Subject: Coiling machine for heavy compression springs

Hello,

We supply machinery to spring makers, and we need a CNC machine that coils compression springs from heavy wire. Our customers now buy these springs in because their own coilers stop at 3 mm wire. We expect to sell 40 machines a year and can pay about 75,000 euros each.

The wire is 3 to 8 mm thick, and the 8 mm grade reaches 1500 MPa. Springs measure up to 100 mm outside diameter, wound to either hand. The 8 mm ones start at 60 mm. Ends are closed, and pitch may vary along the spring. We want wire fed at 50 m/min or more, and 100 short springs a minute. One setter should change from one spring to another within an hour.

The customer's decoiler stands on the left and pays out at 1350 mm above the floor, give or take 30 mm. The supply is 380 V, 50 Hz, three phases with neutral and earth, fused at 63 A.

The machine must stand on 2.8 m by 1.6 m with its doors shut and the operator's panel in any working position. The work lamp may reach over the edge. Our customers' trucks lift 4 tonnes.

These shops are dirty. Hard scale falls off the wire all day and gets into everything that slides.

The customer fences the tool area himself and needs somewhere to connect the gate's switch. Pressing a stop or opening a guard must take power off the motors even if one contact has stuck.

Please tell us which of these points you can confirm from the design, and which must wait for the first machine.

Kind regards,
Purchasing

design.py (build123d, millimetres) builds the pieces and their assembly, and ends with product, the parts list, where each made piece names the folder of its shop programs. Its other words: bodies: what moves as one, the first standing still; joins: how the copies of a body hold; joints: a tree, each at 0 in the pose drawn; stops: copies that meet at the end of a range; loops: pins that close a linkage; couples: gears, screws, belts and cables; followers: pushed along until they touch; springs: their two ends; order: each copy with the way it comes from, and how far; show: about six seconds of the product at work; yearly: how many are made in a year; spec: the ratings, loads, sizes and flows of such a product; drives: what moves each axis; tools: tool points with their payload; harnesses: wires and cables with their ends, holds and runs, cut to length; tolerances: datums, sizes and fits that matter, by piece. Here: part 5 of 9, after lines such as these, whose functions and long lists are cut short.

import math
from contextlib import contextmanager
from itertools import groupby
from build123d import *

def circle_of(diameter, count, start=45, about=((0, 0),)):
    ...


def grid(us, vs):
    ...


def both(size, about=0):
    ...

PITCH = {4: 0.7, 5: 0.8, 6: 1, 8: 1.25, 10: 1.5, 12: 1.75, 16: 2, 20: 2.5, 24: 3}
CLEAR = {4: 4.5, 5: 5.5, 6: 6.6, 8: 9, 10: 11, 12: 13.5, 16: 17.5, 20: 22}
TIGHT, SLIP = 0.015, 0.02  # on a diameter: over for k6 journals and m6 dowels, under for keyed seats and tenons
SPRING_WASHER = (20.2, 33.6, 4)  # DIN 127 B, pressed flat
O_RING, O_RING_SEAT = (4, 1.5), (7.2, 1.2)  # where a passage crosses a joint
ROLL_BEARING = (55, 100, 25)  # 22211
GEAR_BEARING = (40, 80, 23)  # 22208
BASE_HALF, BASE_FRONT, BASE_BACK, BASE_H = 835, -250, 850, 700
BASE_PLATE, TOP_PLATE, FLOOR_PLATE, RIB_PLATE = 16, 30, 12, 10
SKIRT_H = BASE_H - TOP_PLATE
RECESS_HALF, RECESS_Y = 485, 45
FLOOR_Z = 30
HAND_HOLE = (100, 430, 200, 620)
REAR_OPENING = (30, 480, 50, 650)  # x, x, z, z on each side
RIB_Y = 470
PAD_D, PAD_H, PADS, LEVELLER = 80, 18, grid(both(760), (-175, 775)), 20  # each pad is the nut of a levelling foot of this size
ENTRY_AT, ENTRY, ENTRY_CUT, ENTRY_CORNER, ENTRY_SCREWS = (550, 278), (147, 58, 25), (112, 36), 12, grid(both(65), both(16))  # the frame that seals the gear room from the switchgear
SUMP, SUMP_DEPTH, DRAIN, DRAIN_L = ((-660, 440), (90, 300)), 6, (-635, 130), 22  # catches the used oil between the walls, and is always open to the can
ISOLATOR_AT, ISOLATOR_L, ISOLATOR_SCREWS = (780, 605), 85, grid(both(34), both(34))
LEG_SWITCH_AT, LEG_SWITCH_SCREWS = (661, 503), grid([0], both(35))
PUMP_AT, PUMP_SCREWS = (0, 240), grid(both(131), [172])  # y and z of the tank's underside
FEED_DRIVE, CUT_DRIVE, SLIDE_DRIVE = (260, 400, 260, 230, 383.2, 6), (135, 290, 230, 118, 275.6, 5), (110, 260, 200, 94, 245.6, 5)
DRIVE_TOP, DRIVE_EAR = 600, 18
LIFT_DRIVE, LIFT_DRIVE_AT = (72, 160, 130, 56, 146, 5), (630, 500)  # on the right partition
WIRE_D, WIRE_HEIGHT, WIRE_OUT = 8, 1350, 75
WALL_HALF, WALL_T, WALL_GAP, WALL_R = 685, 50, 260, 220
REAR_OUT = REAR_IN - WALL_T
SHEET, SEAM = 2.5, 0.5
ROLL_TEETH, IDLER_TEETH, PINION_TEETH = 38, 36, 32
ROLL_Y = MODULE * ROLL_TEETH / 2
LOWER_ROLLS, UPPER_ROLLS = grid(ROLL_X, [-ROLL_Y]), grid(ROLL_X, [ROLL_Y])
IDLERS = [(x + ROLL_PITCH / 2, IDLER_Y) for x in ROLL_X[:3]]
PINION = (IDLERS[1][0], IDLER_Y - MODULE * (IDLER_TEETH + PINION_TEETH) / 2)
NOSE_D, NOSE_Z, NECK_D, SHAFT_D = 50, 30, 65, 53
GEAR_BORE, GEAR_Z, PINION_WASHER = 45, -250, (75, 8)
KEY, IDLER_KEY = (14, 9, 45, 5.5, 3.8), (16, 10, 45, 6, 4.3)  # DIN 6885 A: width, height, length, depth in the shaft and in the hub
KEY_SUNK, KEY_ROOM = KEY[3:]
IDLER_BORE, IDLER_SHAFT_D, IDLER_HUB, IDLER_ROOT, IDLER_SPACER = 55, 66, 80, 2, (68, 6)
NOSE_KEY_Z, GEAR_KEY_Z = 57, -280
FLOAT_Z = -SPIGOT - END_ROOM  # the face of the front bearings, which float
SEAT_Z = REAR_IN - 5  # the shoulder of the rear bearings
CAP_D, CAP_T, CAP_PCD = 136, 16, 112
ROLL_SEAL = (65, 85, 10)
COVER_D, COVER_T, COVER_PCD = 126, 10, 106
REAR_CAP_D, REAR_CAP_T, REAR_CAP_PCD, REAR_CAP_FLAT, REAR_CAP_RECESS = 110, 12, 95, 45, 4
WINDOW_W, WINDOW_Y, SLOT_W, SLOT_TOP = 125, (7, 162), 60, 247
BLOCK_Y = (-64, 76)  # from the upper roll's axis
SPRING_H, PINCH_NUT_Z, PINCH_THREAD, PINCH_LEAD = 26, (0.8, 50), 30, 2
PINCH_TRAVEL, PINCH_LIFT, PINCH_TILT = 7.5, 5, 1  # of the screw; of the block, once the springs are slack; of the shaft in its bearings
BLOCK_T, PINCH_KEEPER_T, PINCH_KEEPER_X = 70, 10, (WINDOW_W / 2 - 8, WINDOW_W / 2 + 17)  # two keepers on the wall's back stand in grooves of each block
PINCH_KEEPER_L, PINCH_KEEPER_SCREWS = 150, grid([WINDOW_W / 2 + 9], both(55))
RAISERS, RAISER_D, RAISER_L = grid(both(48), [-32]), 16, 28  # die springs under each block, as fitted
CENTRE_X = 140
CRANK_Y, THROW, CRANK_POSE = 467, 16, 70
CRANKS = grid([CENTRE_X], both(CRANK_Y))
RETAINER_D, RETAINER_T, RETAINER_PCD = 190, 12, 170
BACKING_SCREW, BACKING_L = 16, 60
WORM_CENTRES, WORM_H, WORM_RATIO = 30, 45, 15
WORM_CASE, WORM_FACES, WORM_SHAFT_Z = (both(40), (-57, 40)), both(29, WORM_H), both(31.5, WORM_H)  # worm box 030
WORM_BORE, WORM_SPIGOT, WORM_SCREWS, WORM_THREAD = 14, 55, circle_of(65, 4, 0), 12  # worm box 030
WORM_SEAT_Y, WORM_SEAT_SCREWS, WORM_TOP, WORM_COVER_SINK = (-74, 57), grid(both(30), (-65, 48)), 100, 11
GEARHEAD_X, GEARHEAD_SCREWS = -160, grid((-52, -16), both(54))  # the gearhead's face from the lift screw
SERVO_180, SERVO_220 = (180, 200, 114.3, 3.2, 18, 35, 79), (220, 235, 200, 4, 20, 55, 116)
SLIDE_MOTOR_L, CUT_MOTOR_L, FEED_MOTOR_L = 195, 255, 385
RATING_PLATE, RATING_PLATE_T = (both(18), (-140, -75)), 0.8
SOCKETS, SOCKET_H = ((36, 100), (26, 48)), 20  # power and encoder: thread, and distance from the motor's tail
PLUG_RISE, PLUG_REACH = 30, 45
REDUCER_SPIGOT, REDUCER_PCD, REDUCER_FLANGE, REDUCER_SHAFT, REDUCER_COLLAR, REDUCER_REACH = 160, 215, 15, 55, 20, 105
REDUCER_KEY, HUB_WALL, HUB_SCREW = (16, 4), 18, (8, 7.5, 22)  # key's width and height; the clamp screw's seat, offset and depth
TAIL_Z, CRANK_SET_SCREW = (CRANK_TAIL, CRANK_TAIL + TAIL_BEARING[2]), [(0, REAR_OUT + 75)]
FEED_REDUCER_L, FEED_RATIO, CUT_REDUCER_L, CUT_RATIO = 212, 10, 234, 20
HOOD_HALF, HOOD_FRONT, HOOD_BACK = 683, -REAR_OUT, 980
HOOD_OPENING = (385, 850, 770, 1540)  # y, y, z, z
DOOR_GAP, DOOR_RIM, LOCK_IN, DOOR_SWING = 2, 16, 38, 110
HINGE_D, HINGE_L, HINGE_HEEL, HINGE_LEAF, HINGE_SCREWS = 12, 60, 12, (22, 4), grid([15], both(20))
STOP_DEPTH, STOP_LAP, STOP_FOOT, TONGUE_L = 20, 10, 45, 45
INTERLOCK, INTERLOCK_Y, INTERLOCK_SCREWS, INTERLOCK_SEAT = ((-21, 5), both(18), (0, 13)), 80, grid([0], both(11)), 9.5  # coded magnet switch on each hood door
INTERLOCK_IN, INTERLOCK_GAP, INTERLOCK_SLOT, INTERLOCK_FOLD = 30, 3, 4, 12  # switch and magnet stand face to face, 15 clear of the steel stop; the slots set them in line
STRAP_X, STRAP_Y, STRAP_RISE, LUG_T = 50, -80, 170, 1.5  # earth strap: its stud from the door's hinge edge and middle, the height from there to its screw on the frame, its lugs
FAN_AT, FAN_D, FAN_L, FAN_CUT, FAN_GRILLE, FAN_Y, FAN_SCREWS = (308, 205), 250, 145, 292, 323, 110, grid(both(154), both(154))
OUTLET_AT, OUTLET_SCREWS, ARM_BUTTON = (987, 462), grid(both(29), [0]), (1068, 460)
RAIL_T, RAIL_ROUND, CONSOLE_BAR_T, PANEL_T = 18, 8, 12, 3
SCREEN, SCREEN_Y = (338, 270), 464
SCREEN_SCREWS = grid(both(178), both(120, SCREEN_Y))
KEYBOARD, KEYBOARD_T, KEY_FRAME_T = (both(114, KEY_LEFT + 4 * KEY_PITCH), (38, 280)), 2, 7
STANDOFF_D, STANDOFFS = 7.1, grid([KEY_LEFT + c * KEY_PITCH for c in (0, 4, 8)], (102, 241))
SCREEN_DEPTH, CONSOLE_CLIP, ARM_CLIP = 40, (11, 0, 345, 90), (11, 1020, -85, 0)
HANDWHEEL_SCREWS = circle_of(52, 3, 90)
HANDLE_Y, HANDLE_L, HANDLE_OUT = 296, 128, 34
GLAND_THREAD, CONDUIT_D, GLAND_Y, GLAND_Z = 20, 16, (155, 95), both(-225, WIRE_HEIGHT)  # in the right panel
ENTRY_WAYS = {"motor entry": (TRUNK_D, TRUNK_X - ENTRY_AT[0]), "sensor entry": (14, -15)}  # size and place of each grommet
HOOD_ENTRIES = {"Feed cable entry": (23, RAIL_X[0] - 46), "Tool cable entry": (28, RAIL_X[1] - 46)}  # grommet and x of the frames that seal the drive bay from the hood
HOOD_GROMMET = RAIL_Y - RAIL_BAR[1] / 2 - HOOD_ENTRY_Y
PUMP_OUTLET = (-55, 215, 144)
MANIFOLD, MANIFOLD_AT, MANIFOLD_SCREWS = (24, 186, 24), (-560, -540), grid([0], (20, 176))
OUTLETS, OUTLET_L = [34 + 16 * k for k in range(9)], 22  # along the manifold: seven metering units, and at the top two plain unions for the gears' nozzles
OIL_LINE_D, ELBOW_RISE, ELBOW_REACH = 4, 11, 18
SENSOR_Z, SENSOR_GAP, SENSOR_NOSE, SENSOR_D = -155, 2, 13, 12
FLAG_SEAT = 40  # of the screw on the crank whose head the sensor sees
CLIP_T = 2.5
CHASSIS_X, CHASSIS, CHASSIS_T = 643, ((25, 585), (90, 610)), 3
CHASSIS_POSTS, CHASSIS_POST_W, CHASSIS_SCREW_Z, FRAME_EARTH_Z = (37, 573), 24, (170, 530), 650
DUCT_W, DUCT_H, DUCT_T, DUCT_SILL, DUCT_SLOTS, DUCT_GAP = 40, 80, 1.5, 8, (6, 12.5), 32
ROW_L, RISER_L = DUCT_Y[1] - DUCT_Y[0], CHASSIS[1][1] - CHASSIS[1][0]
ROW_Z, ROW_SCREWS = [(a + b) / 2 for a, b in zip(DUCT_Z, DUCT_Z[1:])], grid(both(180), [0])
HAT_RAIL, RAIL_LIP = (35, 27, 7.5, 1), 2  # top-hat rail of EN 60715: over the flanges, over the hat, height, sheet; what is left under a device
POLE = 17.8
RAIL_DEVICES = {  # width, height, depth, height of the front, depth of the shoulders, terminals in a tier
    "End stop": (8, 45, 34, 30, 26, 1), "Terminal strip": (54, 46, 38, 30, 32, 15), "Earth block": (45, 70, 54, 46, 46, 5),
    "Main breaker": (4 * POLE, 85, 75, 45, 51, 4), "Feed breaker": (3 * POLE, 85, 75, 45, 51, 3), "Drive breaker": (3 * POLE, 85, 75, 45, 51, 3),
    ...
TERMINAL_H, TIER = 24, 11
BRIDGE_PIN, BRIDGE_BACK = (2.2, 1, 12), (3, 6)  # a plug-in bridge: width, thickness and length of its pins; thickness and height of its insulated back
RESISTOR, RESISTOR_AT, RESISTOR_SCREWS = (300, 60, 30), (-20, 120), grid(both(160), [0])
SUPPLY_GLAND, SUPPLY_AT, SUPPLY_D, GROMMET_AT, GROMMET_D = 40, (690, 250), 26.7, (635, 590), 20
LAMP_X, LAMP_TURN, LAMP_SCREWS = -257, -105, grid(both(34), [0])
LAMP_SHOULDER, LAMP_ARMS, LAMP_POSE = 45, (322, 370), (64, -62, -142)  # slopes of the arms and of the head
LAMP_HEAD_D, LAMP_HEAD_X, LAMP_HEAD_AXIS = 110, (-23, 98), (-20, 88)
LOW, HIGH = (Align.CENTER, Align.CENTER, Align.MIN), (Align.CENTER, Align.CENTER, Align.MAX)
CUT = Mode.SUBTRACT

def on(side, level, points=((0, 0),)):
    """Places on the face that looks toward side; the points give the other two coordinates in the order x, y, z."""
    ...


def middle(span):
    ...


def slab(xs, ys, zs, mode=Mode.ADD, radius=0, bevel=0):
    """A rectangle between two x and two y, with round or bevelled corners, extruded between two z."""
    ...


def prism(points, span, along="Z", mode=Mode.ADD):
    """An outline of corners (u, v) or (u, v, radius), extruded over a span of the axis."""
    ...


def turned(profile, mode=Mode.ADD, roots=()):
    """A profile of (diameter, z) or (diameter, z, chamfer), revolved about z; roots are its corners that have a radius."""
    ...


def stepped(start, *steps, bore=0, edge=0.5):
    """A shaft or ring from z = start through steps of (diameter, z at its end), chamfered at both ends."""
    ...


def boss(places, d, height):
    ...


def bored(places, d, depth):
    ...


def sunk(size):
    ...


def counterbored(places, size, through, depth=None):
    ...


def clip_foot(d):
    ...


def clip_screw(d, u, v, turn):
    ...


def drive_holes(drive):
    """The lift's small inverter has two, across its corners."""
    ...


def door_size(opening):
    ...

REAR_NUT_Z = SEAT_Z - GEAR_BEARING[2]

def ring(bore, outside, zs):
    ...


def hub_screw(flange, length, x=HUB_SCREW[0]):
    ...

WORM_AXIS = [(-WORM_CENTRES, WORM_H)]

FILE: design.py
WORM_TAPS = on("-Z", WORM_FACES[0], WORM_SCREWS) + on("+Z", WORM_FACES[1], WORM_SCREWS)


def make_worm_gearbox_case():
    left = WORM_CASE[0][0]
    with BuildPart() as case:
        slab(*WORM_CASE, WORM_FACES, radius=6)
        stepped(WORM_SHAFT_Z[0], (WORM_SPIGOT - SLIP, WORM_SHAFT_Z[1]))
        boss(on("-X", left, WORM_AXIS), 38, 18)
        slab((8, 32), (WORM_CASE[1][0] - RATING_PLATE_T, WORM_CASE[1][0]), (WORM_H - 5, WORM_H + 26))  # rating plate
        bored(on("-Z", 0), 25.2, WORM_TOP)
        bored(on("-Z", WORM_H - 10.1), 48, 20.2)
        bored(on("-X", 2 * left, WORM_AXIS), 12.2, 25 - 2 * left)
        bored(WORM_TAPS, 6, WORM_THREAD)
    return case.part


def make_worm_gearbox_wheel():
    with BuildPart() as wheel:
        stepped(WORM_SHAFT_Z[0], (25, WORM_H - 10), (47.7, WORM_H + 10), (25, WORM_SHAFT_Z[1]), bore=WORM_BORE)
        slab((0, 9.3), both(2.5), WORM_SHAFT_Z, CUT)
    return wheel.part


def make_worm_gearbox_worm():
    with BuildPart() as worm:
        boss(on("+X", GEARHEAD_X + 58, WORM_AXIS), 12, -GEARHEAD_X - 34)
    return worm.part


def make_lift_motor_case():
    """Along z, with its feet toward -y."""
    with BuildPart() as case:
        for section in ((-82, -70), (-68, -46), (-44, 0)):  # the motor's flange and the gearhead's two halves
            slab(both(WORM_H), both(WORM_H), section, radius=6)
        slab(both(62), (-WORM_H, 8 - WORM_H), (-62, -6))
        stepped(-222, (89, -170), (84, -36), edge=5)
        slab(both(22), (0, 52), (-210, -168), bevel=3)  # terminal box
        boss(on("+Y", 40, [(0, -108)]), 16, 14)
        boss(on("+Z", 0), 36, 6)
        bored(on("+Z", 6), 12.2, 50)
        bored(on("+Y", 8 - WORM_H, [(y, x) for x, y in GEARHEAD_SCREWS]), CLEAR[6], 8)
    return case.part


def make_lift_motor_shaft():
    with BuildPart() as shaft:
        stepped(-40, (12, 50))
    return shaft.part


def make_lift_coupling():
    with BuildPart() as coupling:
        stepped(22, (40, 47), (36, 61), (40, 86), bore=12)
    return coupling.part


# ---------------------------------------------------------------- electrics and fittings
def servo_drive(drive):
    w, h, depth, _, _, screw = drive
    with BuildPart() as unit:
        slab(both(w / 2), both(h / 2), (0, 4))
        slab(both(w / 2), both(h / 2 - DRIVE_EAR), (0, depth), bevel=3)
        bored(on("+Z", 4, drive_holes(drive)), screw + 1, 4)
    return unit.part


def make_feed_drive():
    return servo_drive(FEED_DRIVE)


def make_cutter_drive():
    return servo_drive(CUT_DRIVE)


def make_slide_drive():
    return servo_drive(SLIDE_DRIVE)


def make_lift_drive():
    return servo_drive(LIFT_DRIVE)


def make_oil_pump():
    with BuildPart() as pump:
        slab(both(115), (0, 160), (0, 150), radius=8)
        slab(both(140), (160, 184), (0, 4))
        slab(both(118), (160, 172), (0, 150))
        slab((-110, 0), (172, 260), (10, 130), bevel=4)
        boss(on("+Y", 172, [(55, 75)]), 80, 108)
        boss(on("-Z", PUMP_OUTLET[2], [PUMP_OUTLET[:2]]), 14, 14)
        bored(on("+Z", 4, PUMP_SCREWS), 7, 4)
    return pump.part


def make_oil_manifold():
    w, h, t = MANIFOLD
    with BuildPart() as manifold:
        slab(both(w / 2), (12, h), (0, t), bevel=1)
        boss(on("+Y", 0, [(0, t / 2)]), 14, 12)
        boss(on("-X", -w / 2, grid(OUTLETS, [t / 2])), 11, OUTLET_L)
        bored(on("+Z", t, MANIFOLD_SCREWS), CLEAR[5], t)
    return manifold.part


def make_clip(d):
    """What it holds runs along x."""
    axis = [(0, d / 2 + CLIP_T + 0.5)]
    with BuildPart() as clip:
        boss(on("+X", -6, axis), d + 2 * CLIP_T, 12)
        slab(both(6), (0, clip_foot(d) + 6), (0, CLIP_T))
        bored(on("+X", 6, axis), d, 12)
        bored(on("+Z", CLIP_T, [(0, clip_foot(d))]), CLEAR[5], CLIP_T)
    return clip.part


def make_conduit_gland():
    with BuildPart() as gland:
        stepped(-11, (GLAND_THREAD, 0), (25, 26), edge=1)
        prism(circle_of(30, 6), (0, 6))
        bored(on("+Z", 26), CONDUIT_D, 37)
    return gland.part


def filter_grille():
    slab(both(FAN_GRILLE / 2), both(FAN_GRILLE / 2), (0, 24), radius=5)
    with Locations((0, 0, 24)), GridLocations(0, 20, 1, 14):
        Box(FAN_CUT - 14, 10, 8, align=HIGH, mode=CUT)
    slab(both(FAN_CUT / 2 - 0.1), both(FAN_CUT / 2 - 0.1), (-14, 0))


def make_filter_fan():
    with BuildPart() as fan:
        filter_grille()
        boss(on("-Z", 0), FAN_D, FAN_L)
        counterbored(on("+Z", 24, FAN_SCREWS), 4, 24, 18)
    return fan.part


def make_outlet_filter():
    """Its sprung side walls catch behind the door's sheet."""
    side = FAN_CUT / 2 - 0.1
    with BuildPart() as outlet:
        filter_grille()
        for sign in both(1):
            prism([(sign * side, -SHEET), (sign * (side + 0.7), -SHEET), (sign * side, -SHEET - 5)], both(30), "Y")
            slab((sign * (side - 4), sign * (side - 1.5)), both(side), (-14, 14), CUT)
            slab((sign * side, sign * (side + 1.5)), both(side), (0, 14), CUT)
    return outlet.part


def make_isolator():
    with BuildPart() as switch:
        slab(both(44), both(44), (0, 10), radius=5)
        stepped(-ISOLATOR_L, (68, 0), (64, 18), edge=2)
        slab(both(7), both(34), (18, 42), radius=4)
        counterbored(on("+Z", 10, ISOLATOR_SCREWS), 4, 10, 4)
    return switch.part


def make_rail_device(piece):
    """On a top-hat rail along x, whose foot lies on z = 0; the wires come in from +y and -y."""
    (w, h, depth, front, shoulder, poles), (flanges, _, high, sheet) = RAIL_DEVICES[piece], HAT_RAIL
    xs, screw_d = [(k + 0.5) * w / poles - w / 2 for k in range(poles)], min(0.6 * w / poles, 7)
    with BuildPart() as device:
        slab(both(w / 2), both(h / 2), (RAIL_LIP, shoulder))
        slab(both(w / 2), both(front / 2), (shoulder, depth))
        slab(both(w / 2), both(flanges / 2 - 1.5), (0, high), CUT)
        slab(both(w / 2), both(flanges / 2), (high - sheet, high), CUT)
        bored(on("+Z", shoulder, grid(xs, both((h + front) / 4))), screw_d, 3)
        if piece == "Terminal strip":
            with Locations(*on("+Z", depth, grid(xs, [0]))):
                Box(*BRIDGE_PIN, align=HIGH, mode=CUT)
        if piece.endswith("breaker"):
            slab(both(w / 2 - 3), (2, 9), (depth, depth + 8))
            for x in xs:
                slab(both(COMB_PIN[0] / 2, x), (-h / 2, COMB_PIN[1] - h / 2), both(COMB_PIN[2] / 2, TERMINAL_H), CUT)
    return device.part


COMB_POLES, COMB_PIN, COMB_H = 9, (6, 12, 2), (14, 24)  # a pin's width, length and thickness; height of the bar and of its feed terminals


def make_terminal_bridge(poles):
    w, *_, terminals = RAIL_DEVICES["Terminal strip"]
    with BuildPart() as bridge:
        Box(poles * w / terminals - 0.4, *BRIDGE_BACK, align=LOW)
        with GridLocations(w / terminals, 0, poles, 1):
            Box(*BRIDGE_PIN, align=HIGH)
    return bridge.part


def make_comb_busbar():
    """Its pins point to +y, and the feed terminals sit under the last three."""
    half = COMB_POLES * POLE / 2
    with BuildPart() as comb:
        slab(both(half - 1), (-COMB_H[0], 0), both(11, TERMINAL_H))
        slab((half - 3 * POLE, half - 1), (-COMB_H[1], 0), both(11, TERMINAL_H))
        with Locations((0, COMB_PIN[1] / 2, TERMINAL_H)), GridLocations(POLE, 0, COMB_POLES, 1):
            Box(*COMB_PIN)
    return comb.part


def make_hat_rail():
    flanges, hat, high, sheet = HAT_RAIL
    with BuildPart() as rail:
        slab(both(ROW_L / 2), both(hat / 2), (0, high))
        slab(both(ROW_L / 2), both(flanges / 2), (high - sheet, high))
        slab(both(ROW_L / 2), both(hat / 2 - sheet), (sheet, high), CUT)
        bored(on("+Z", sheet, ROW_SCREWS), CLEAR[5], sheet)
    return rail.part


DUCT_BARB = (-4.5, -3)  # the cover's barb, from the duct's top


def make_duct(piece):
    """Its fingers are broken out where a bundle goes through."""
    _, length, height, _, gaps = FITTED_DUCTS[piece]
    with BuildPart() as duct:
        slab(both(length / 2), both(DUCT_W / 2), (0, height))
        slab(both(length / 2), both(DUCT_W / 2 - DUCT_T), (DUCT_T, height), CUT)
        for y in both(DUCT_W / 2):
            slab(both(length / 2), both(0.5, y), [height + z for z in DUCT_BARB], CUT)
        with Locations((0, 0, DUCT_SILL)), GridLocations(DUCT_SLOTS[1], 0, 2 * int(length / 2 / DUCT_SLOTS[1]) + 1, 1):
            Box(DUCT_SLOTS[0], DUCT_W, height, align=LOW, mode=CUT)
        for x, y in gaps:
            slab([DUCT_SLOTS[1] * round(edge / DUCT_SLOTS[1]) for edge in both(DUCT_GAP / 2, x)], (0, y), (DUCT_SILL, height), CUT)
        bored(on("+Z", DUCT_T, ROW_SCREWS), CLEAR[5], DUCT_T)
    return duct.part


def make_duct_cover(length):
    half = [(DUCT_W / 2 + 1.2, 1.2), (DUCT_W / 2 + 1.2, DUCT_BARB[0]), (DUCT_W / 2, DUCT_BARB[0]), (DUCT_W / 2 - 0.5, DUCT_BARB[1]), (DUCT_W / 2, DUCT_BARB[1]), (DUCT_W / 2, 0)]
    with BuildPart() as cover:
        prism(half + [(-y, z) for y, z in half[::-1]], both(length / 2), "X")
    return cover.part


def make_brake_resistor():
    length, w, h = RESISTOR
    with BuildPart() as resistor:
        slab(both(length / 2), both(w / 2), (0, h))
        slab(both(length / 2 + 18), both(w / 2 - 10), (0, 2))
        with Locations((0, 0, h)), GridLocations(0, 8, 1, 6):
            Box(length, 3, 2, align=HIGH, mode=CUT)
        bored(on("+Z", 2, RESISTOR_SCREWS), CLEAR[5], 2)
    return resistor.part


def cable_gland(size, cable):
    with BuildPart() as gland:
        stepped(-9, (size, 0), (size + 3, 0.5 * size + 14), edge=1)
        prism(circle_of(1.15 * size + 6, 6), (0, 6))
        bored(on("-Z", -9), cable, size + 30)
    return gland.part


def make_supply_gland():
    return cable_gland(SUPPLY_GLAND, SUPPLY_D)


def make_lamp_gland():
    return cable_gland(GLAND_THREAD, 6)


def make_cable_bush():
    with BuildPart() as bush:
        stepped(-12, (GROMMET_D + 0.4, 0), (GROMMET_D + 8, 3), bore=11)
    return bush.part


def cable_entry(*grommets):
    length, w, h = ENTRY
    with BuildPart() as entry:
        slab(both(length / 2), both(w / 2), (0, h), radius=5)
        for d, x in grommets:
            bored(on("+Z", h, [(x, 0)]), d, h)
        bored(on("+Z", h, ENTRY_SCREWS), CLEAR[5], h)
    return entry.part


def make_cable_entry():
    return cable_entry(*ENTRY_WAYS.values())


def make_feed_cable_entry():
    return cable_entry((HOOD_ENTRIES["Feed cable entry"][0], HOOD_GROMMET))


def make_tool_cable_entry():
    return cable_entry((HOOD_ENTRIES["Tool cable entry"][0], HOOD_GROMMET))


def make_door_switch():
    with BuildPart() as switch:
        slab(*INTERLOCK, radius=3)
        counterbored(on("+Z", INTERLOCK[2][1], INTERLOCK_SCREWS), 4, INTERLOCK[2][1], INTERLOCK[2][1] - INTERLOCK_SEAT)
    return switch.part


def make_door_magnet():
    return make_door_switch()


def make_leg_switch():
    with BuildPart() as switch:
        slab(both(21), both(41), (0, 8), radius=6)
        slab(both(16), both(27), (-34, 0), radius=4)
        bored(on("+Z", 8, LEG_SWITCH_SCREWS), CLEAR[4], 8)
    return switch.part


def make_leg_button():
    with BuildPart() as button:
        slab(both(14), both(13), (0, 9), radius=4)
    return button.part


def panel_device(*front):
    with BuildPart() as device:  # 22 device
        stepped(-45, (20, -14), (22, 0), *front, edge=1.5)
    return device.part


def make_start_button():
    return panel_device((29.5, 8), (23, 12))


def make_selector():
    return panel_device((40, 3), (26, 22))


def make_stop_button():
    return panel_device((29.5, 11), (20, 20), (40, 33), (33, 39))


def make_ring_nut():
    return ring(22, 29, (0, 6))


def make_arm_socket():
    with BuildPart() as socket:
        stepped(-14, (16, 0), (24, 3), (19, 16))
        bored(on("+Z", 16), 13, 10)
    return socket.part


def make_service_outlet():
    with BuildPart() as outlet:
        slab(both(36), both(20), (0, 5), radius=3)
        slab(both(22.5), both(13.5), (-25, 0))
        bored(on("+Z", 5, OUTLET_SCREWS), CLEAR[4], 5)
        bored(on("+Z", 5, grid(both(9.5), [0])), 5, 18)
    return outlet.part


def make_handwheel_case():
    with BuildPart() as case:
        stepped(-30, (40, 0), (66, 8))
        bored(on("+Z", 8), 6.1, 20)
        bored(on("-Z", 0, HANDWHEEL_SCREWS), 4, 7)
    return case.part


def make_handwheel_dial():
    with BuildPart() as dial:
        turned([(0, -11), (6, -11), (6, 8.2), (62, 8.2), (58, 16), (46, 17), (44, 30), (0, 30)])
        boss(on("+Z", 30, [(0, 14)]), 9, 16)
    return dial.part


SCREEN_CLIP_SEAT = on("-Z", -SCREEN_DEPTH, [clip_screw(*CONSOLE_CLIP[:3], -CONSOLE_CLIP[3])])


def make_display():
    with BuildPart() as display:
        slab(both(SCREEN[0] / 2), both(SCREEN[1] / 2, SCREEN_Y), (0, PANEL_T - 1))
        slab(both(SCREEN[0] / 2 + 16), both(SCREEN[1] / 2 + 12, SCREEN_Y), (-SCREEN_DEPTH, 0))
        bored(on("+Z", 0, SCREEN_SCREWS), 4, 9)
        bored(SCREEN_CLIP_SEAT, 5, 9)
    return display.part


def make_standoff():
    return ring(4, STANDOFF_D, (0, PANEL_T + KEY_FRAME_T))


def make_console_handle():
    with BuildPart() as handle:
        with BuildLine(Plane.YZ) as path:
            FilletPolyline((-HANDLE_L / 2, 0), (-HANDLE_L / 2, HANDLE_OUT), (HANDLE_L / 2, HANDLE_OUT), (HANDLE_L / 2, 0), radius=14)
        with BuildSketch(), Locations((0, -HANDLE_L / 2)):
            Circle(5)
        sweep(path=path.line)
        bored(on("-Z", 0, grid([0], both(HANDLE_L / 2))), 5, 10)
    return handle.part


def hinge_leaf(side, root, knuckles):
    """The axis runs along y, half the barrel above z = 0."""
    (wide, thick), axis = HINGE_LEAF, [(0, HINGE_D / 2)]
    slab((side * root, side * wide), both(HINGE_L / 2), (0, thick))
    for start, end in knuckles:
        boss(on("+Y", start, axis), HINGE_D, end - start)
        slab((side, side * wide), (start, end), (0, thick))
    bored(on("+Z", thick, [(side * u, v) for u, v in HINGE_SCREWS]), CLEAR[5], thick)


def make_hinge_frame_leaf():
    with BuildPart() as leaf:
        hinge_leaf(-1, HINGE_HEEL + 2, [(-HINGE_L / 2, -12), (12, HINGE_L / 2)])
        boss(on("+Y", -12, [(0, HINGE_D / 2)]), 6, 24)
    return leaf.part


def make_hinge_door_leaf():
    """Its heel comes down on the frame when the door is open."""
    with BuildPart() as leaf:
        hinge_leaf(1, HINGE_D / 2 + 1, [both(11.9)])
        with Locations(Pos(0, 0, HINGE_D / 2) * Rot(0, DOOR_SWING, 0)):
            Box(HINGE_HEEL, 23.8, HINGE_D / 2, align=(Align.MAX, Align.CENTER, Align.MAX))
        bored(on("+Y", 12, [(0, HINGE_D / 2)]), 6.1, 24)
    return leaf.part


def make_lock_case():
    with BuildPart() as case:
        slab(both(15), both(40), (0, 3), radius=8)
        boss(on("-Z", 0), 22, STOP_DEPTH - 0.2)
        bored(on("+Z", 3), 14.1, STOP_DEPTH + 3)
    return case.part


def lock_spindle(top):
    boss(on("+Z", -STOP_DEPTH), 14, STOP_DEPTH + top)
    slab(both(4), both(4), (-STOP_DEPTH - 3.5, -STOP_DEPTH))
    bored(on("-Z", -STOP_DEPTH - 3.5), 5, 12)


def make_lock_handle():
    with BuildPart() as handle:
        slab(both(9), both(35), (3.1, 12), radius=6)
        lock_spindle(4)
    return handle.part


def make_key_lock_case():
    with BuildPart() as case:
        stepped(0.2 - STOP_DEPTH, (22, 0), (28, 5), bore=14.1)
        bored(on("+Z", 5), 17.2, 12)
    return case.part


def make_key_lock_insert():
    """Its double bit lies sunk in the case, so that only the cabinet key turns it."""
    with BuildPart() as insert:
        stepped(-6.9, (17, -4), (5, 4))
        slab(both(1), both(6), (-4, 3))
        lock_spindle(-6)
    return insert.part


def make_lock_tongue():
    with BuildPart() as tongue:
        slab((-10, TONGUE_L), both(9), (-STOP_DEPTH - 4, -STOP_DEPTH), radius=4)
        face = tongue.faces().sort_by(Axis.Z)[-1]
        chamfer(face.edges(), 3.5, 1.5, reference=face)  # the ramp leads it behind the stop and draws the door in
        slab(both(4), both(4), (-STOP_DEPTH - 4, -STOP_DEPTH), CUT)
    return tongue.part


def lamp_fork(at):
    """Two cheeks and the pin of a friction joint about y."""
    boss(on("+Y", 10.1, [at]) + on("-Y", -10.1, [at]), 40, 13)
    boss(on("+Y", -11, [at]), 8, 22)


def lamp_eye(at):
    boss(on("+Y", -10, [at]), 38, 20)
    bored(on("+Y", 10, [at]), 8.1, 20)


def make_lamp_foot():
    with BuildPart() as foot:
        with Locations(Rot(0, 0, -LAMP_TURN)):
            Box(84, WALL_T - 2, 6, align=LOW)
        boss(on("+Z", 0), 48, 18)
        for side in both(1):
            slab(both(12), (side * 10.1, side * 20), (0, LAMP_SHOULDER))
        lamp_fork((0, LAMP_SHOULDER))
        bored([Rot(0, 0, -LAMP_TURN) * p for p in on("+Z", 6, LAMP_SCREWS)], CLEAR[6], 6)
    return foot.part


def make_lamp_lower_arm():
    with BuildPart() as arm:
        slab((0, LAMP_ARMS[0]), both(10), both(10))
        slab((30, LAMP_ARMS[0] - 45), both(16), both(12), bevel=2)
        lamp_eye((0, 0))
        lamp_eye((LAMP_ARMS[0], 0))
    return arm.part


def make_lamp_upper_arm():
    with BuildPart() as arm:
        slab((75, LAMP_ARMS[1] - 34), both(11), both(9))
        for side in both(1):
            slab((0, 90), (side * 10.1, side * 13), both(9))
            slab((LAMP_ARMS[1] - 48, LAMP_ARMS[1]), (side * 10.1, side * 18), both(10))
        lamp_fork((0, 0))
        lamp_fork((LAMP_ARMS[1], 0))
    return arm.part


def make_lamp_head():
    """Fluted, shining along +x, above its joint."""
    (back, front), axis = LAMP_HEAD_X, [LAMP_HEAD_AXIS]
    with BuildPart() as head:
        boss(on("+X", back, axis), LAMP_HEAD_D, front - back)
        boss(on("-X", front, axis), LAMP_HEAD_D + 10, 14)
        bored(on("-X", back + 10, circle_of(LAMP_HEAD_D + 8, 12, 15, axis)), 14, front - back - 30)
        bored(on("+X", front, axis), LAMP_HEAD_D - 10, 4)
        slab(both(12), both(10), (0, LAMP_HEAD_AXIS[1]))
        lamp_eye((0, 0))
    return head.part


def make_lamp_grip():
    (back, front), (y, z) = LAMP_HEAD_X, LAMP_HEAD_AXIS
    skin = z + LAMP_HEAD_D / 2
    with BuildPart() as grip:
        prism([(back + 8, skin), (front - 16, skin), (front - 16, skin + 7), (front + 8, skin + 7), (front + 8, skin + 16, 4), (back + 20, skin + 16, 8)], both(14, y), "Y")
    return grip.part


# ---------------------------------------------------------------- fitting: each copy's place and body, in the order of assembly
PLACES, BODIES, ORDER, FASTENERS = {}, {"frame": []}, [[]], {}
JOINS, JOINTS, COUPLES, FOLLOWERS, STOPS, LOOPS, DRIVEN, HARNESSES, SPRINGS = [], [], [], [], [], [], [], [], []
MOTOR_ENDS, AMPLIFIERS, OIL_ENDS, OIL_HOLDS, TERMINALS, CLIPS = {}, {}, {}, {}, {}, {}
UP, DOWN, FRONT, BACK, LEFT, RIGHT = (0, 0, 1), (0, 0, -1), (0, -1, 0), (0, 1, 0), (-1, 0, 0), (1, 0, 0)
STANDARDS = {"Cap screw": "ISO4762", "Button screw": "ISO7380", "Hex bolt": "ISO4017", "Set screw": "ISO4026"}


def facing_front(y):
    return Location(Plane.XZ.offset(-y))


def facing_right(x):
    return Location(Plane.YZ.offset(x))


def wall(x=0, y=0, z=0, turn=0):
    return facing_front(0) * Pos(x, WIRE_HEIGHT + y, z) * Rot(0, 0, turn)


def point(place, at=(0, 0, 0)):
    return [round(v, 4) for v in (place * Pos(*at)).position]


def way(place, along=UP):
    return [round(v, 6) + 0.0 for v in (place * Pos(*along)).position - place.position]


def put(piece, place, body="frame"):
    PLACES.setdefault(piece, []).append(place)
    BODIES.setdefault(body, []).append(f"{piece}-{len(PLACES[piece])}")
    return BODIES[body][-1]


def step(names, source=None, travel=0, **more):
    """source: the side that the copies come from, or a list of moves from their place outward."""
    route = {"path": source} if source and not travel else {"from": source, "travel": travel} if source else {}
    ORDER[-1].append({"put": list(names), **route, **more})


def fit(piece, place, source=None, travel=0, body="frame", **joins):
    """Puts a copy in a step of its own; joins name the copies that it is pressed into, welded to and so on."""
    name = put(piece, place, body)
    step([name], source, travel)
    JOINS.extend([name, other, kind] for kind, others in joins.items() for other in others)
    return name


def screw(name, frame, seats, body="frame", path=None):
    kind, size = name.rsplit(" ", 1)
    FASTENERS[name] = {"bought": f"{STANDARDS[kind]} {size}", "finish": "blackened steel"}
    names = [put(name, frame * seat, body) for seat in seats]
    step(names, path or way(frame * seats[0]), 0 if path else int(size.split("x")[1]) + 5)
    return names


def dowel(size, frame, seats, depth, into, body="frame", path=None):
    """Pins that are driven so deep into the seats of one copy."""
    d, length = size.split("x")
    FASTENERS["Dowel " + size] = {"bought": f"hardened dowel pin {d} m6 x {length}, steel, ISO 8734", "material": "hardened steel, 60 HRC", "finish": "ground steel",
                                  "grams": round(0.00617 * int(d) ** 2 * int(length))}
    names = [put("Dowel " + size, frame * seat * Pos(0, 0, -depth), body) for seat in seats]
    step(names, path or way(frame * seats[0]), 0 if path else depth + 5)
    JOINS.extend([name, into, "press"] for name in names)
    return names


def locate(pin, frame, points, into):
    """A round dowel at the first point, and at the second a diamond pin whose lands stand square to the line between them."""
    (d, length, depth), (first, second) = pin, points
    name = f"Diamond pin {d}x{length}"
    dowel(f"{d}x{length}", frame, on("+Z", 0, [first]), depth, into)
    FASTENERS[name] = {**FASTENERS[f"Dowel {d}x{length}"], "bought": f"hardened diamond locating pin {d} x {length}, shank m6, head f7, steel"}
    place = frame * Location(Plane((*second, -depth), x_dir=Vector(first) - Vector(second), z_dir=UP))
    fit(name, place, way(place), depth + 5, press=[into])


def fit_all(piece, frame, seats, travel, body="frame"):
    step([put(piece, frame * seat, body) for seat in seats], way(frame * seats[0]), travel)


def fit_elbow(line, seat, toward, path=None):
    """Screws an oil elbow into its port and swivels it toward its line."""
    place = Location(Plane(seat.position, x_dir=toward, z_dir=way(seat)))
    elbow = fit("Oil elbow", place, path or way(seat), 0 if path else 20)
    OIL_ENDS[line] = {"on": elbow, "by": "fitting", "at": point(place, (ELBOW_REACH, 0, ELBOW_RISE)), "out": way(place, RIGHT)}


@contextmanager
def bench(name, source, travel=0, **more):
    """What is fitted inside is built aside, and then goes on as one."""
    ORDER.append([])
    yield
    steps = ORDER.pop()
    ORDER[-1].append({"group": name, "steps": steps})
    step(["@" + name], source, travel, **more)


def bearing(name, place, source, travel, inner_body, outer_body="frame"):
    rings = put(name + " inner", place, inner_body), put(name + " outer", place, outer_body)
    step(rings, source, travel)
    return rings


def joint(name, kind, place, on_body="frame", along=UP, **more):
    """A joint is named after the body that it moves."""
    JOINTS.append({"name": name, "type": kind, "on": on_body, "moves": name, "at": point(place), "axis": way(place, along), **more})


def stop(name, at, *between):
    STOPS.append({"joint": name, "at": at, "between": list(between)})


def couple(follower, driver, ratio, *between, **more):
    COUPLES.append({"follows": follower, "drive": driver, "ratio": ratio, "between": list(between), **more})


def terminal(name, copy, seat, poles=1, pitch=0, by="ferrule", **more):
    """Where wires end on a copy: they leave along the seat's z, and their row runs along its x."""
    TERMINALS[name] = {"on": copy, "by": by, "at": point(seat), "out": way(seat), "row": way(seat, RIGHT), **more}, seat, poles, pitch

def earth_lug(name, seat, stud):
    """The wire leaves along the seat's x."""
    terminal(name, stud, seat * Rot(0, 90, 0) * Rot(0, 0, 180), by="ring M6")


def earth_screw(name, seat, path=None):
    earth_lug(name, seat, screw("Cap screw M6x12", seat, on("+Z", LUG_T), path=path)[0])


def copies(piece, shape):
    return [place * shape for place in PLACES[piece]]


def fit_base():
    floor = fit("Base floor", Pos(0, 0, FLOOR_Z))
    for x, y in PADS:
        fit("Base pad", Pos(x, y, FLOOR_Z), UP, 30, weld=[floor])
    left = fit("Left partition", facing_right(-RECESS_HALF - BASE_PLATE), UP, 60, weld=[floor])
    right = fit("Right partition", facing_right(RECESS_HALF), UP, 60, weld=[floor])
    fit("Base rib", facing_front(RIB_Y), UP, BASE_H, weld=[floor, left, right])
    for y in CHASSIS_POSTS:
        fit("Chassis post", facing_right(CHASSIS_X - CHASSIS_T) * Pos(y, 0, 0), UP, 30, weld=[floor])
    recess = fit("Recess plate", facing_front(RECESS_Y), FRONT, 350, weld=[floor, left, right])
    sides = [fit("Base left side", facing_right(-BASE_HALF), LEFT, 50, weld=[floor]), fit("Base right side", facing_right(BASE_HALF), RIGHT, 50, weld=[floor])]
    legs = [fit("Left leg front", facing_front(BASE_FRONT), FRONT, 50, weld=[sides[0], left]), fit("Right leg front", facing_front(BASE_FRONT), FRONT, 50, weld=[sides[1], right])]
    back = fit("Base back", facing_front(BASE_BACK), BACK, 50, weld=[floor, *sides])
    for _, frame in BASE_DOORS:
        fit("Base door stop", frame, UP, BASE_H, weld=[back])
    fit("Base top", Pos(0, 0, SKIRT_H), UP, 50, weld=[recess, back, *sides, *legs, "Chassis post-1", "Chassis post-2"])
    for x, y in PADS:
        fit("Levelling foot", Pos(x, y, 0), DOWN, 100)
        fit("Levelling nut", Pos(x, y, FLOOR_Z + PAD_H), [(0, 0, 120), (0, middle(HAND_HOLE) - y, 0), (math.copysign(200, x), 0, 0)])
    fit("Drain fitting", on("-Z", SKIRT_H, [DRAIN])[0], [(0, 0, -60), (-300, 0, 0)])


BASE_DOORS = [(f"{name} base door", Location(Plane((side * (REAR_OPENING[1] - DOOR_GAP), BASE_BACK, middle(REAR_OPENING[2:])), x_dir=(-side, 0, 0), z_dir=BACK)))
              for name, side in (("left", -1), ("right", 1))]
HOOD_DOORS = [(f"{name} hood door", Location(Plane((side * HOOD_HALF, HOOD_OPENING[0] + DOOR_GAP, middle(HOOD_OPENING[2:])), x_dir=BACK, z_dir=(side, 0, 0))))
              for name, side in (("left", -1), ("right", 1))]


def fit_door_stop(piece, frame, opening, sheet):
    fit(piece, frame * Pos(door_size(opening)[0] + DOOR_GAP, 0, 0), [way(frame, (-STOP_FOOT - 5, 0, -5)), way(frame, (0, 0, 60))], weld=[sheet])


def interlock_place(frame):
    """On the far edge of a hood door's opening."""
    return Pos(0, 0, -INTERLOCK_Y) * frame * Pos(door_size(HOOD_OPENING)[0] + DOOR_GAP, 0, 0)


def fit_interlock(piece, frame, side, depth, body="frame"):
    place = interlock_place(frame) * on(side, -depth, [(-INTERLOCK_IN, 0)])[0]
    half = fit(piece, place, way(place), 20, body)
    screw("Button screw M4x12", place, on("+Z", INTERLOCK_SEAT, INTERLOCK_SCREWS), body)
    return half, Location(Plane(Vector(point(place, [middle(span) for span in INTERLOCK])) + (0, 0, INTERLOCK[1][0]), x_dir=BACK, z_dir=DOWN))


def fit_earth_stud(name, seat, sheet, body="frame"):
    earth_lug(name + " earth", seat, fit("Earth stud", seat * Pos(0, 0, -SHEET), way(seat, DOWN), 20, body, press=[sheet]))
    fit("Earth nut", seat * Pos(0, 0, LUG_T), way(seat), 20, body)


def fit_strap(name, length, bow, after):
    """Bonds a door or the hatch to the frame."""
    strap, ends = Loom(name.capitalize() + " earth strap", after), (name + " frame earth", name + " earth")
    strap.wire("PE", ("6 mm2 green-yellow flex", 0), *[end + ".1" for end in ends])
    strap.runs.append([ends[0], length, [round(v) for v in bow], ends[1]])


def fit_door(name, frame, opening, hinges, sheet, door_stop, earth, strap_length, grille=None):
    """earth: the seat of its strap's screw on the frame. The drive bay's doors have a grille, a seal and a key lock; the hood's a handle and an interlock."""
    outward, inward, width = way(frame), way(frame, DOWN), door_size(opening)[0]
    lock, latch = frame * Pos(width - LOCK_IN, 0, 0), name + " lock"
    hooked = {"at": point(frame, (width, 0, -DOOR_RIM)), "axis": way(frame, BACK), "angle": 3}  # the tongue goes behind its stop first
    at = Vector(point(frame, (STRAP_X, 0, -SHEET))) + (0, 0, STRAP_Y)
    along = Vector(0, 0, earth.position.Z - at.Z)
    stud = Location(Plane(at, x_dir=along, z_dir=inward))
    earth_screw(name + " frame earth", Location(Plane(earth.position, x_dir=-along, z_dir=way(earth))), [way(earth, (0, 0, 60)), way(frame, (0, 0, 150))])
    if grille:
        door_stop = fit("Door seal", frame, outward, 40, glue=[door_stop])
    with bench(name, [way(frame, (-20, 0, 0)), way(frame, (0, 0, 150))], turn=hooked):
        door = fit(name.capitalize(), frame, body=name)
        fit_earth_stud(name, stud, door, name)
        case, spindle = ("Key lock case", "Key lock insert") if grille else ("Lock case", "Lock handle")
        pair = [put(case, lock, name), put(spindle, lock, latch)]
        step(pair, outward, 40)
        fit("Ring nut", lock * on("-Z", -SHEET)[0], inward, 40, name)
        fit("Lock tongue", lock, inward, 20, latch)
        screw("Button screw M5x10", lock, on("-Z", -STOP_DEPTH - 4), latch)
        if grille:
            fit(grille, Pos(0, 0, FAN_Y) * frame * Pos(width / 2, 0, 0), outward, 30, name, snap=[door])
        else:
            fit_interlock("Door magnet", frame, "-Z", SHEET, name)
    for z in hinges:
        hinge = Pos(0, 0, z - frame.position.Z) * frame * Pos(-DOOR_GAP / 2, 0, 0)
        leaves = [put("Hinge frame leaf", hinge), put("Hinge door leaf", hinge, name)]
        step(leaves, outward, 30)
        for turn, body in ((0, name), (180, "frame")):
            hung = screw("Button screw M5x10", hinge * Rot(0, 0, turn), on("+Z", HINGE_LEAF[1], HINGE_SCREWS), body)[-1]
    fit_strap(name, strap_length, (earth.position + at) / 2 + Vector(way(frame, (30, 0, -20))), hung)  # along the hinge, bowed inward
    joint(name, "hinge", hinge * Pos(0, 0, HINGE_D / 2), along=FRONT, range=[0, DOOR_SWING], after={latch: 90}, holds_by="hand")
    joint(latch, "hinge", lock, name, range=[0, 90], holds_by=pair)
    stop(name, 0, door, door_stop)
    stop(name, DOOR_SWING, leaves[1], sheet)


def fit_servo(axis, motor, flange, length, place, rotor, hub, outlet=0, carrier="frame"):
    """outlet: the turn of its elbow plugs. The upper coiling motor's encoder plug is straight."""
    pair = [put(motor + " case", place, carrier), put(motor + " shaft", place, rotor)]
    step(pair, way(place, DOWN), flange[6] + 20)
    JOINS.append([pair[1], hub, "clamp"])
    screw("Cap screw M12x35", place, on("-Z", -flange[4], circle_of(flange[1], 4)), carrier)
    for line, (_, from_tail), by in zip(("power", "encoder"), SOCKETS, ("M40 6", "M17 6")):
        seat = place * on("+Y", flange[0] / 2 + SOCKET_H, [(0, from_tail - length)])[0] * Rot(0, 0, outlet)
        straight = (axis, line) == ("upper point", "encoder")
        piece, mouth, out = ("Straight plug", (0, 0, PLUG_RISE), UP) if straight else (f"{line.capitalize()} plug", (PLUG_REACH, 0, PLUG_RISE), RIGHT)
        plug = fit(piece, seat, [way(seat, (0, 0, 20)), way(place, (0, 0, -200))], body=carrier)
        MOTOR_ENDS[f"{axis} {line}"] = {"on": pair[0], "drawn": plug, "by": by, "at": point(seat, mouth), "out": way(seat, out), "fitted_in_place": True}
    joint(rotor, "hinge", place, carrier)
    return pair


def put_gearbox(gearbox, flange, place, body):
    return [put(gearbox + " case", flange), put(gearbox + " shaft", place, body), put(gearbox + " hub", flange, body + " rotor")]


def fit_geared_servo(motor, servo, motor_length, flange, length, body, parts, ratio):
    """Screws the gearbox to the rear wall, and its motor to the gearbox."""
    for side in both(1):
        seats = [p for p in circle_of(REDUCER_PCD, 4) if side * p[0] > 0]
        screw("Cap screw M12x35", flange, on("-Z", -REDUCER_FLANGE, seats), path=[(0, 40, 0), (side * 50, 0, 0), (0, 700, 0)])
    pair = fit_servo(body, motor, servo, motor_length, flange * Pos(0, 0, -length) * Rot(0, 0, -90), body + " rotor", parts[2])
    screw("Cap screw M8x25", flange, hub_screw(servo, length), body + " rotor", [(150, 0, 0)])
    couple(body + " rotor", body, ratio, parts[2], parts[1], unit=True)
    return pair


def mesh_phase(driver, driven):
    """The turn at which a gear (centre, teeth) meshes with its driver (centre, teeth, turn)."""
    toward = math.degrees(math.atan2(driven[0][1] - driver[0][1], driven[0][0] - driver[0][0]))
    return (toward + 180 + (180 + (toward - driver[2]) * driver[1]) / driven[1]) % 360


TRAIN = {"feed": (PINION, PINION_TEETH, 0, None)}  # body: centre, teeth, turn, and the body that drives it
for gear_body, gear_centre, driver_body in [
        ("idler 2", IDLERS[1], "feed"), ("lower roll 2", LOWER_ROLLS[1], "idler 2"), ("lower roll 3", LOWER_ROLLS[2], "idler 2"),
        ("idler 1", IDLERS[0], "lower roll 2"), ("idler 3", IDLERS[2], "lower roll 3"), ("lower roll 1", LOWER_ROLLS[0], "idler 1"),
        ("lower roll 4", LOWER_ROLLS[3], "idler 3"), *[(f"upper roll {k}", at, f"lower roll {k}") for k, at in enumerate(UPPER_ROLLS, 1)]]:
    gear_teeth = IDLER_TEETH if gear_centre in IDLERS else ROLL_TEETH
    TRAIN[gear_body] = (gear_centre, gear_teeth, mesh_phase(TRAIN[driver_body], (gear_centre, gear_teeth)), driver_body)
SHAFTS = {body: (wall(*centre), wall(*centre, 0, turn)) for body, (centre, _, turn, driver) in sorted(TRAIN.items()) if driver}  # fixed and turned place
GEARS, SPINDLES = {"feed": "Feed pinion-1"}, {}


def fit_pinch_jack(k, seat, block):
    pinch, capstan, top = f"pinch {k}", f"capstan {k}", seat * Pos(0, BLOCK_Y[1], -WALL_T / 2) * Rot(-90, 0, 0)
    stack = fit("Pinch springs", top, UP, 20, pinch, rests=[block])
    nut = fit("Pinch nut", top, UP, 30, pinch, rests=[stack])
    spindle, released = fit("Pinch screw", top, UP, 70, capstan), -360 * PINCH_TRAVEL / PINCH_LEAD
    joint(pinch, "slide", seat * Pos(0, 0, -WALL_T / 2), along=BACK, range=[0, PINCH_LIFT], after={capstan: released})
    joint(capstan, "screw", top, pinch, pitch=PINCH_LEAD, range=[released, 0], holds_by=[spindle, nut])
    stop(capstan, released, spindle, nut)
    for foot in on("+Y", WINDOW_Y[0] - ROLL_Y, RAISERS):
        SPRINGS.append({"copy": fit("Raiser spring", seat * foot, DOWN, 30), "from": ["frame", point(seat * foot)], "to": [pinch, point(seat * foot, (0, 0, RAISER_L))]})


def fit_pinch_keepers(seat):
    for turn in (0, 180):
        place = seat * on("-Z", -WALL_T, [(0, middle(WINDOW_Y) - ROLL_Y)])[0] * Rot(0, 0, turn)
        fit("Pinch keeper", place, [way(place, (10, 0, 0)), (0, 0, 600)])
        screw("Cap screw M6x16", place, on("+Z", PINCH_KEEPER_T - sunk(6), PINCH_KEEPER_SCREWS))


def fit_feed_shafts():
    for body, (seat, shaft_place) in SHAFTS.items():
        idler, carrier = body.startswith("idler"), "pinch " + body[-1] if body.startswith("upper") else "frame"
        name, size = ("Gear bearing", GEAR_BEARING) if idler else ("Roll bearing", ROLL_BEARING)
        with bench(body, FRONT, 380):
            shaft = SPINDLES[body] = fit("Idler shaft" if idler else "Feed shaft", shaft_place, body=body)
            inner, outer = bearing(name, seat * Pos(0, 0, FLOAT_Z - size[2]), FRONT if idler else BACK, 380, body, carrier)
            JOINS.append([inner, shaft, "press"])
            if idler:
                fit("Idler key", shaft_place * Pos(IDLER_BORE / 2 - IDLER_KEY[3], 0, GEAR_KEY_Z), way(shaft_place, RIGHT), 20, body, press=[shaft])
            else:
                for d, z in ((GEAR_BORE, GEAR_KEY_Z), (NOSE_D, NOSE_KEY_Z)):
                    fit("Shaft key", shaft_place * Pos(d / 2 - KEY_SUNK, 0, z), way(shaft_place, RIGHT), 20, body, press=[shaft])
            if carrier != "frame":
                fit_pinch_jack(body[-1], seat, fit("Pinch block", seat, BACK, 380, carrier))
        if carrier == "frame":
            joint(body, "hinge", seat)
        else:  # the block rises upright, and the shaft tilts in both of its bearings
            fit_pinch_keepers(seat)
            joint(body, "ball", seat * Pos(0, 0, SEAT_Z - GEAR_BEARING[2] / 2), range=list(both(PINCH_TILT)))
            LOOPS.append({"between": [carrier, body], "type": "ball", "at": point(seat, (0, 0, FLOAT_Z - size[2] / 2)), "axis": way(seat)})
        if not idler:
            fit("Shaft sleeve", seat, BACK, 350, body)
        GEARS[body] = fit("Idler gear" if idler else "Roll gear", shaft_place * Pos(0, 0, GEAR_Z), BACK, 120, body)
        if idler:
            fit("Idler spacer", seat * Pos(0, 0, SEAT_Z), BACK, 70, body)
            continue
        with bench(body + " cap", FRONT, 100):
            cap = fit("Lower bearing cap" if carrier == "frame" else "Upper bearing cap", seat, body=carrier)
            fit("Roll seal", seat * on("-Z", ROLL_SEAL[2] + 2)[0], BACK, 20, carrier, press=[cap])
        screw("Cap screw M6x20", seat, on("+Z", CAP_T - sunk(6), circle_of(CAP_PCD, 4)), carrier)
    for body, (_, teeth, _, driver) in TRAIN.items():
        if driver:
            couple(body + ".turn" * body.startswith("upper"), driver, -TRAIN[driver][1] / teeth, GEARS[body], GEARS[driver])


def fit_feed_drive():
    """Each rear bearing is pressed on against an anvil on its shaft's front end, so the idlers' covers go on afterwards."""
    for body, (seat, _) in SHAFTS.items():
        JOINS.append([bearing("Gear bearing", seat * Pos(0, 0, REAR_NUT_Z), BACK, 60, body)[0], SPINDLES[body], "press"])
        fit("Shaft lock nut", seat * on("-Z", REAR_NUT_Z)[0], BACK, 40, body)
        fit("Rear cap", seat * Pos(0, 0, REAR_OUT), BACK, 40)
        screw("Cap screw M6x25", seat, on("-Z", REAR_OUT - REAR_CAP_T, circle_of(REAR_CAP_PCD, 3, 90)))
        fit_all("Grease nipple", seat, on("-Z", REAR_OUT - REAR_CAP_T), 10)
    for seat in (wall(*centre) for centre in IDLERS):
        fit("Idler cover", seat, FRONT, 20)
        screw("Cap screw M6x16", seat, on("+Z", COVER_T - sunk(6), circle_of(COVER_PCD, 4)))
        screw("Set screw M10x8", seat, on("+Z", COVER_T - 1))
    flange = wall(*PINION, REAR_OUT)
    with bench("feed gearbox", BACK, 150):
        parts = put_gearbox("Feed gearbox", flange, flange, "feed")
        step(parts)
        fit("Feed pinion", wall(*PINION, GEAR_Z), FRONT, 100, "feed")
        fit("Pinion washer", wall(*PINION, GEAR_Z), FRONT, 20, "feed")
        fit("Spring washer", wall(*PINION, GEAR_Z + PINION_WASHER[1]), FRONT, 20, "feed")
        screw("Cap screw M20x45", wall(*PINION), on("+Z", GEAR_Z + PINION_WASHER[1] + SPRING_WASHER[2]), "feed")
    joint("feed", "hinge", flange)
    motor = fit_geared_servo("Feed motor", SERVO_220, FEED_MOTOR_L, flange, FEED_REDUCER_L, "feed", parts, FEED_RATIO)
    DRIVEN.append({"joint": "feed", "by": motor, "rated": 925, "peak": 1890, "speed": 900, "brake": False})  # 95.5 N m x 10 x 0.97; the peak is what the gearbox bears


VERTICALS = [("cutter", "Cutter", wall(CENTRE_X)), ("wedge", "Pitch wedge", wall(CENTRE_X, turn=180))]


def crank_place(frame):
    return frame * Pos(0, CRANK_Y, 0) * Rot(0, 0, 90 + CRANK_POSE)


def fit_cranks():
    for name, _, frame in VERTICALS:
        seat = frame * Pos(0, CRANK_Y, -WALL_T)
        with bench(name + " crank", BACK, 400):
            crank = fit("Crank", crank_place(frame), body=name)
            JOINS.append([bearing("Crank bearing", seat, BACK, 350, name)[0], crank, "press"])
            fit("Crank lock nut", seat * on("-Z", 0)[0], BACK, 320, name)
        fit("Crank retainer", seat, BACK, 320)
        screw("Cap screw M8x25", seat, on("-Z", -RETAINER_T, circle_of(RETAINER_PCD, 4)))
        screw("Cap screw M8x20", crank_place(frame), on("-Y", -FLAG_SEAT, [(0, SENSOR_Z)]), name, [way(crank_place(frame), (0, -30, 0)), (0, 400, 0)])
        fit("Crank seal", seat * on("-Z", WALL_T)[0], FRONT, 100, press=["Front wall-1"])
        joint(name, "hinge", seat)


def fit_crank_drives():
    for k, (name, _, frame) in enumerate(VERTICALS, 1):
        flange = wall(*CRANKS[-k], REAR_OUT)
        JOINS.append([bearing("Tail bearing", frame * Pos(0, CRANK_Y, TAIL_Z[0]), BACK, 60, name)[0], f"Crank-{k}", "press"])
        parts = put_gearbox("Cutter gearbox", flange, crank_place(frame) * Pos(0, 0, REAR_OUT), name)
        step(parts, BACK, 130)
        screw("Set screw M8x10", crank_place(frame), on("+X", REDUCER_SHAFT / 2 + REDUCER_KEY[1] + 10, CRANK_SET_SCREW), name,
              [way(crank_place(frame), (20, 0, 0)), way(frame, (-900, 0, 0))])
        motor = fit_geared_servo("Cutter motor", SERVO_180, CUT_MOTOR_L, flange, CUT_REDUCER_L, name, parts, CUT_RATIO)
        DRIVEN.append({"joint": name, "by": motor, "rated": 525, "peak": 1580, "speed": 900, "brake": True})  # 28 N m x 20 x 0.94


def fit_way(piece, place, port):
    """A guide goes onto its dowels with the ring that seals its oil way."""
    with bench(f"{piece.lower()} {len(PLACES.get(piece, [])) + 1}", FRONT, 100):
        guide = fit(piece, place)
        fit("O-ring", place * Pos(*port, O_RING_SEAT[1] / 2), BACK, 10)
    return guide


def backing_turn(travel):
    return 360 * travel / PITCH[BACKING_SCREW]
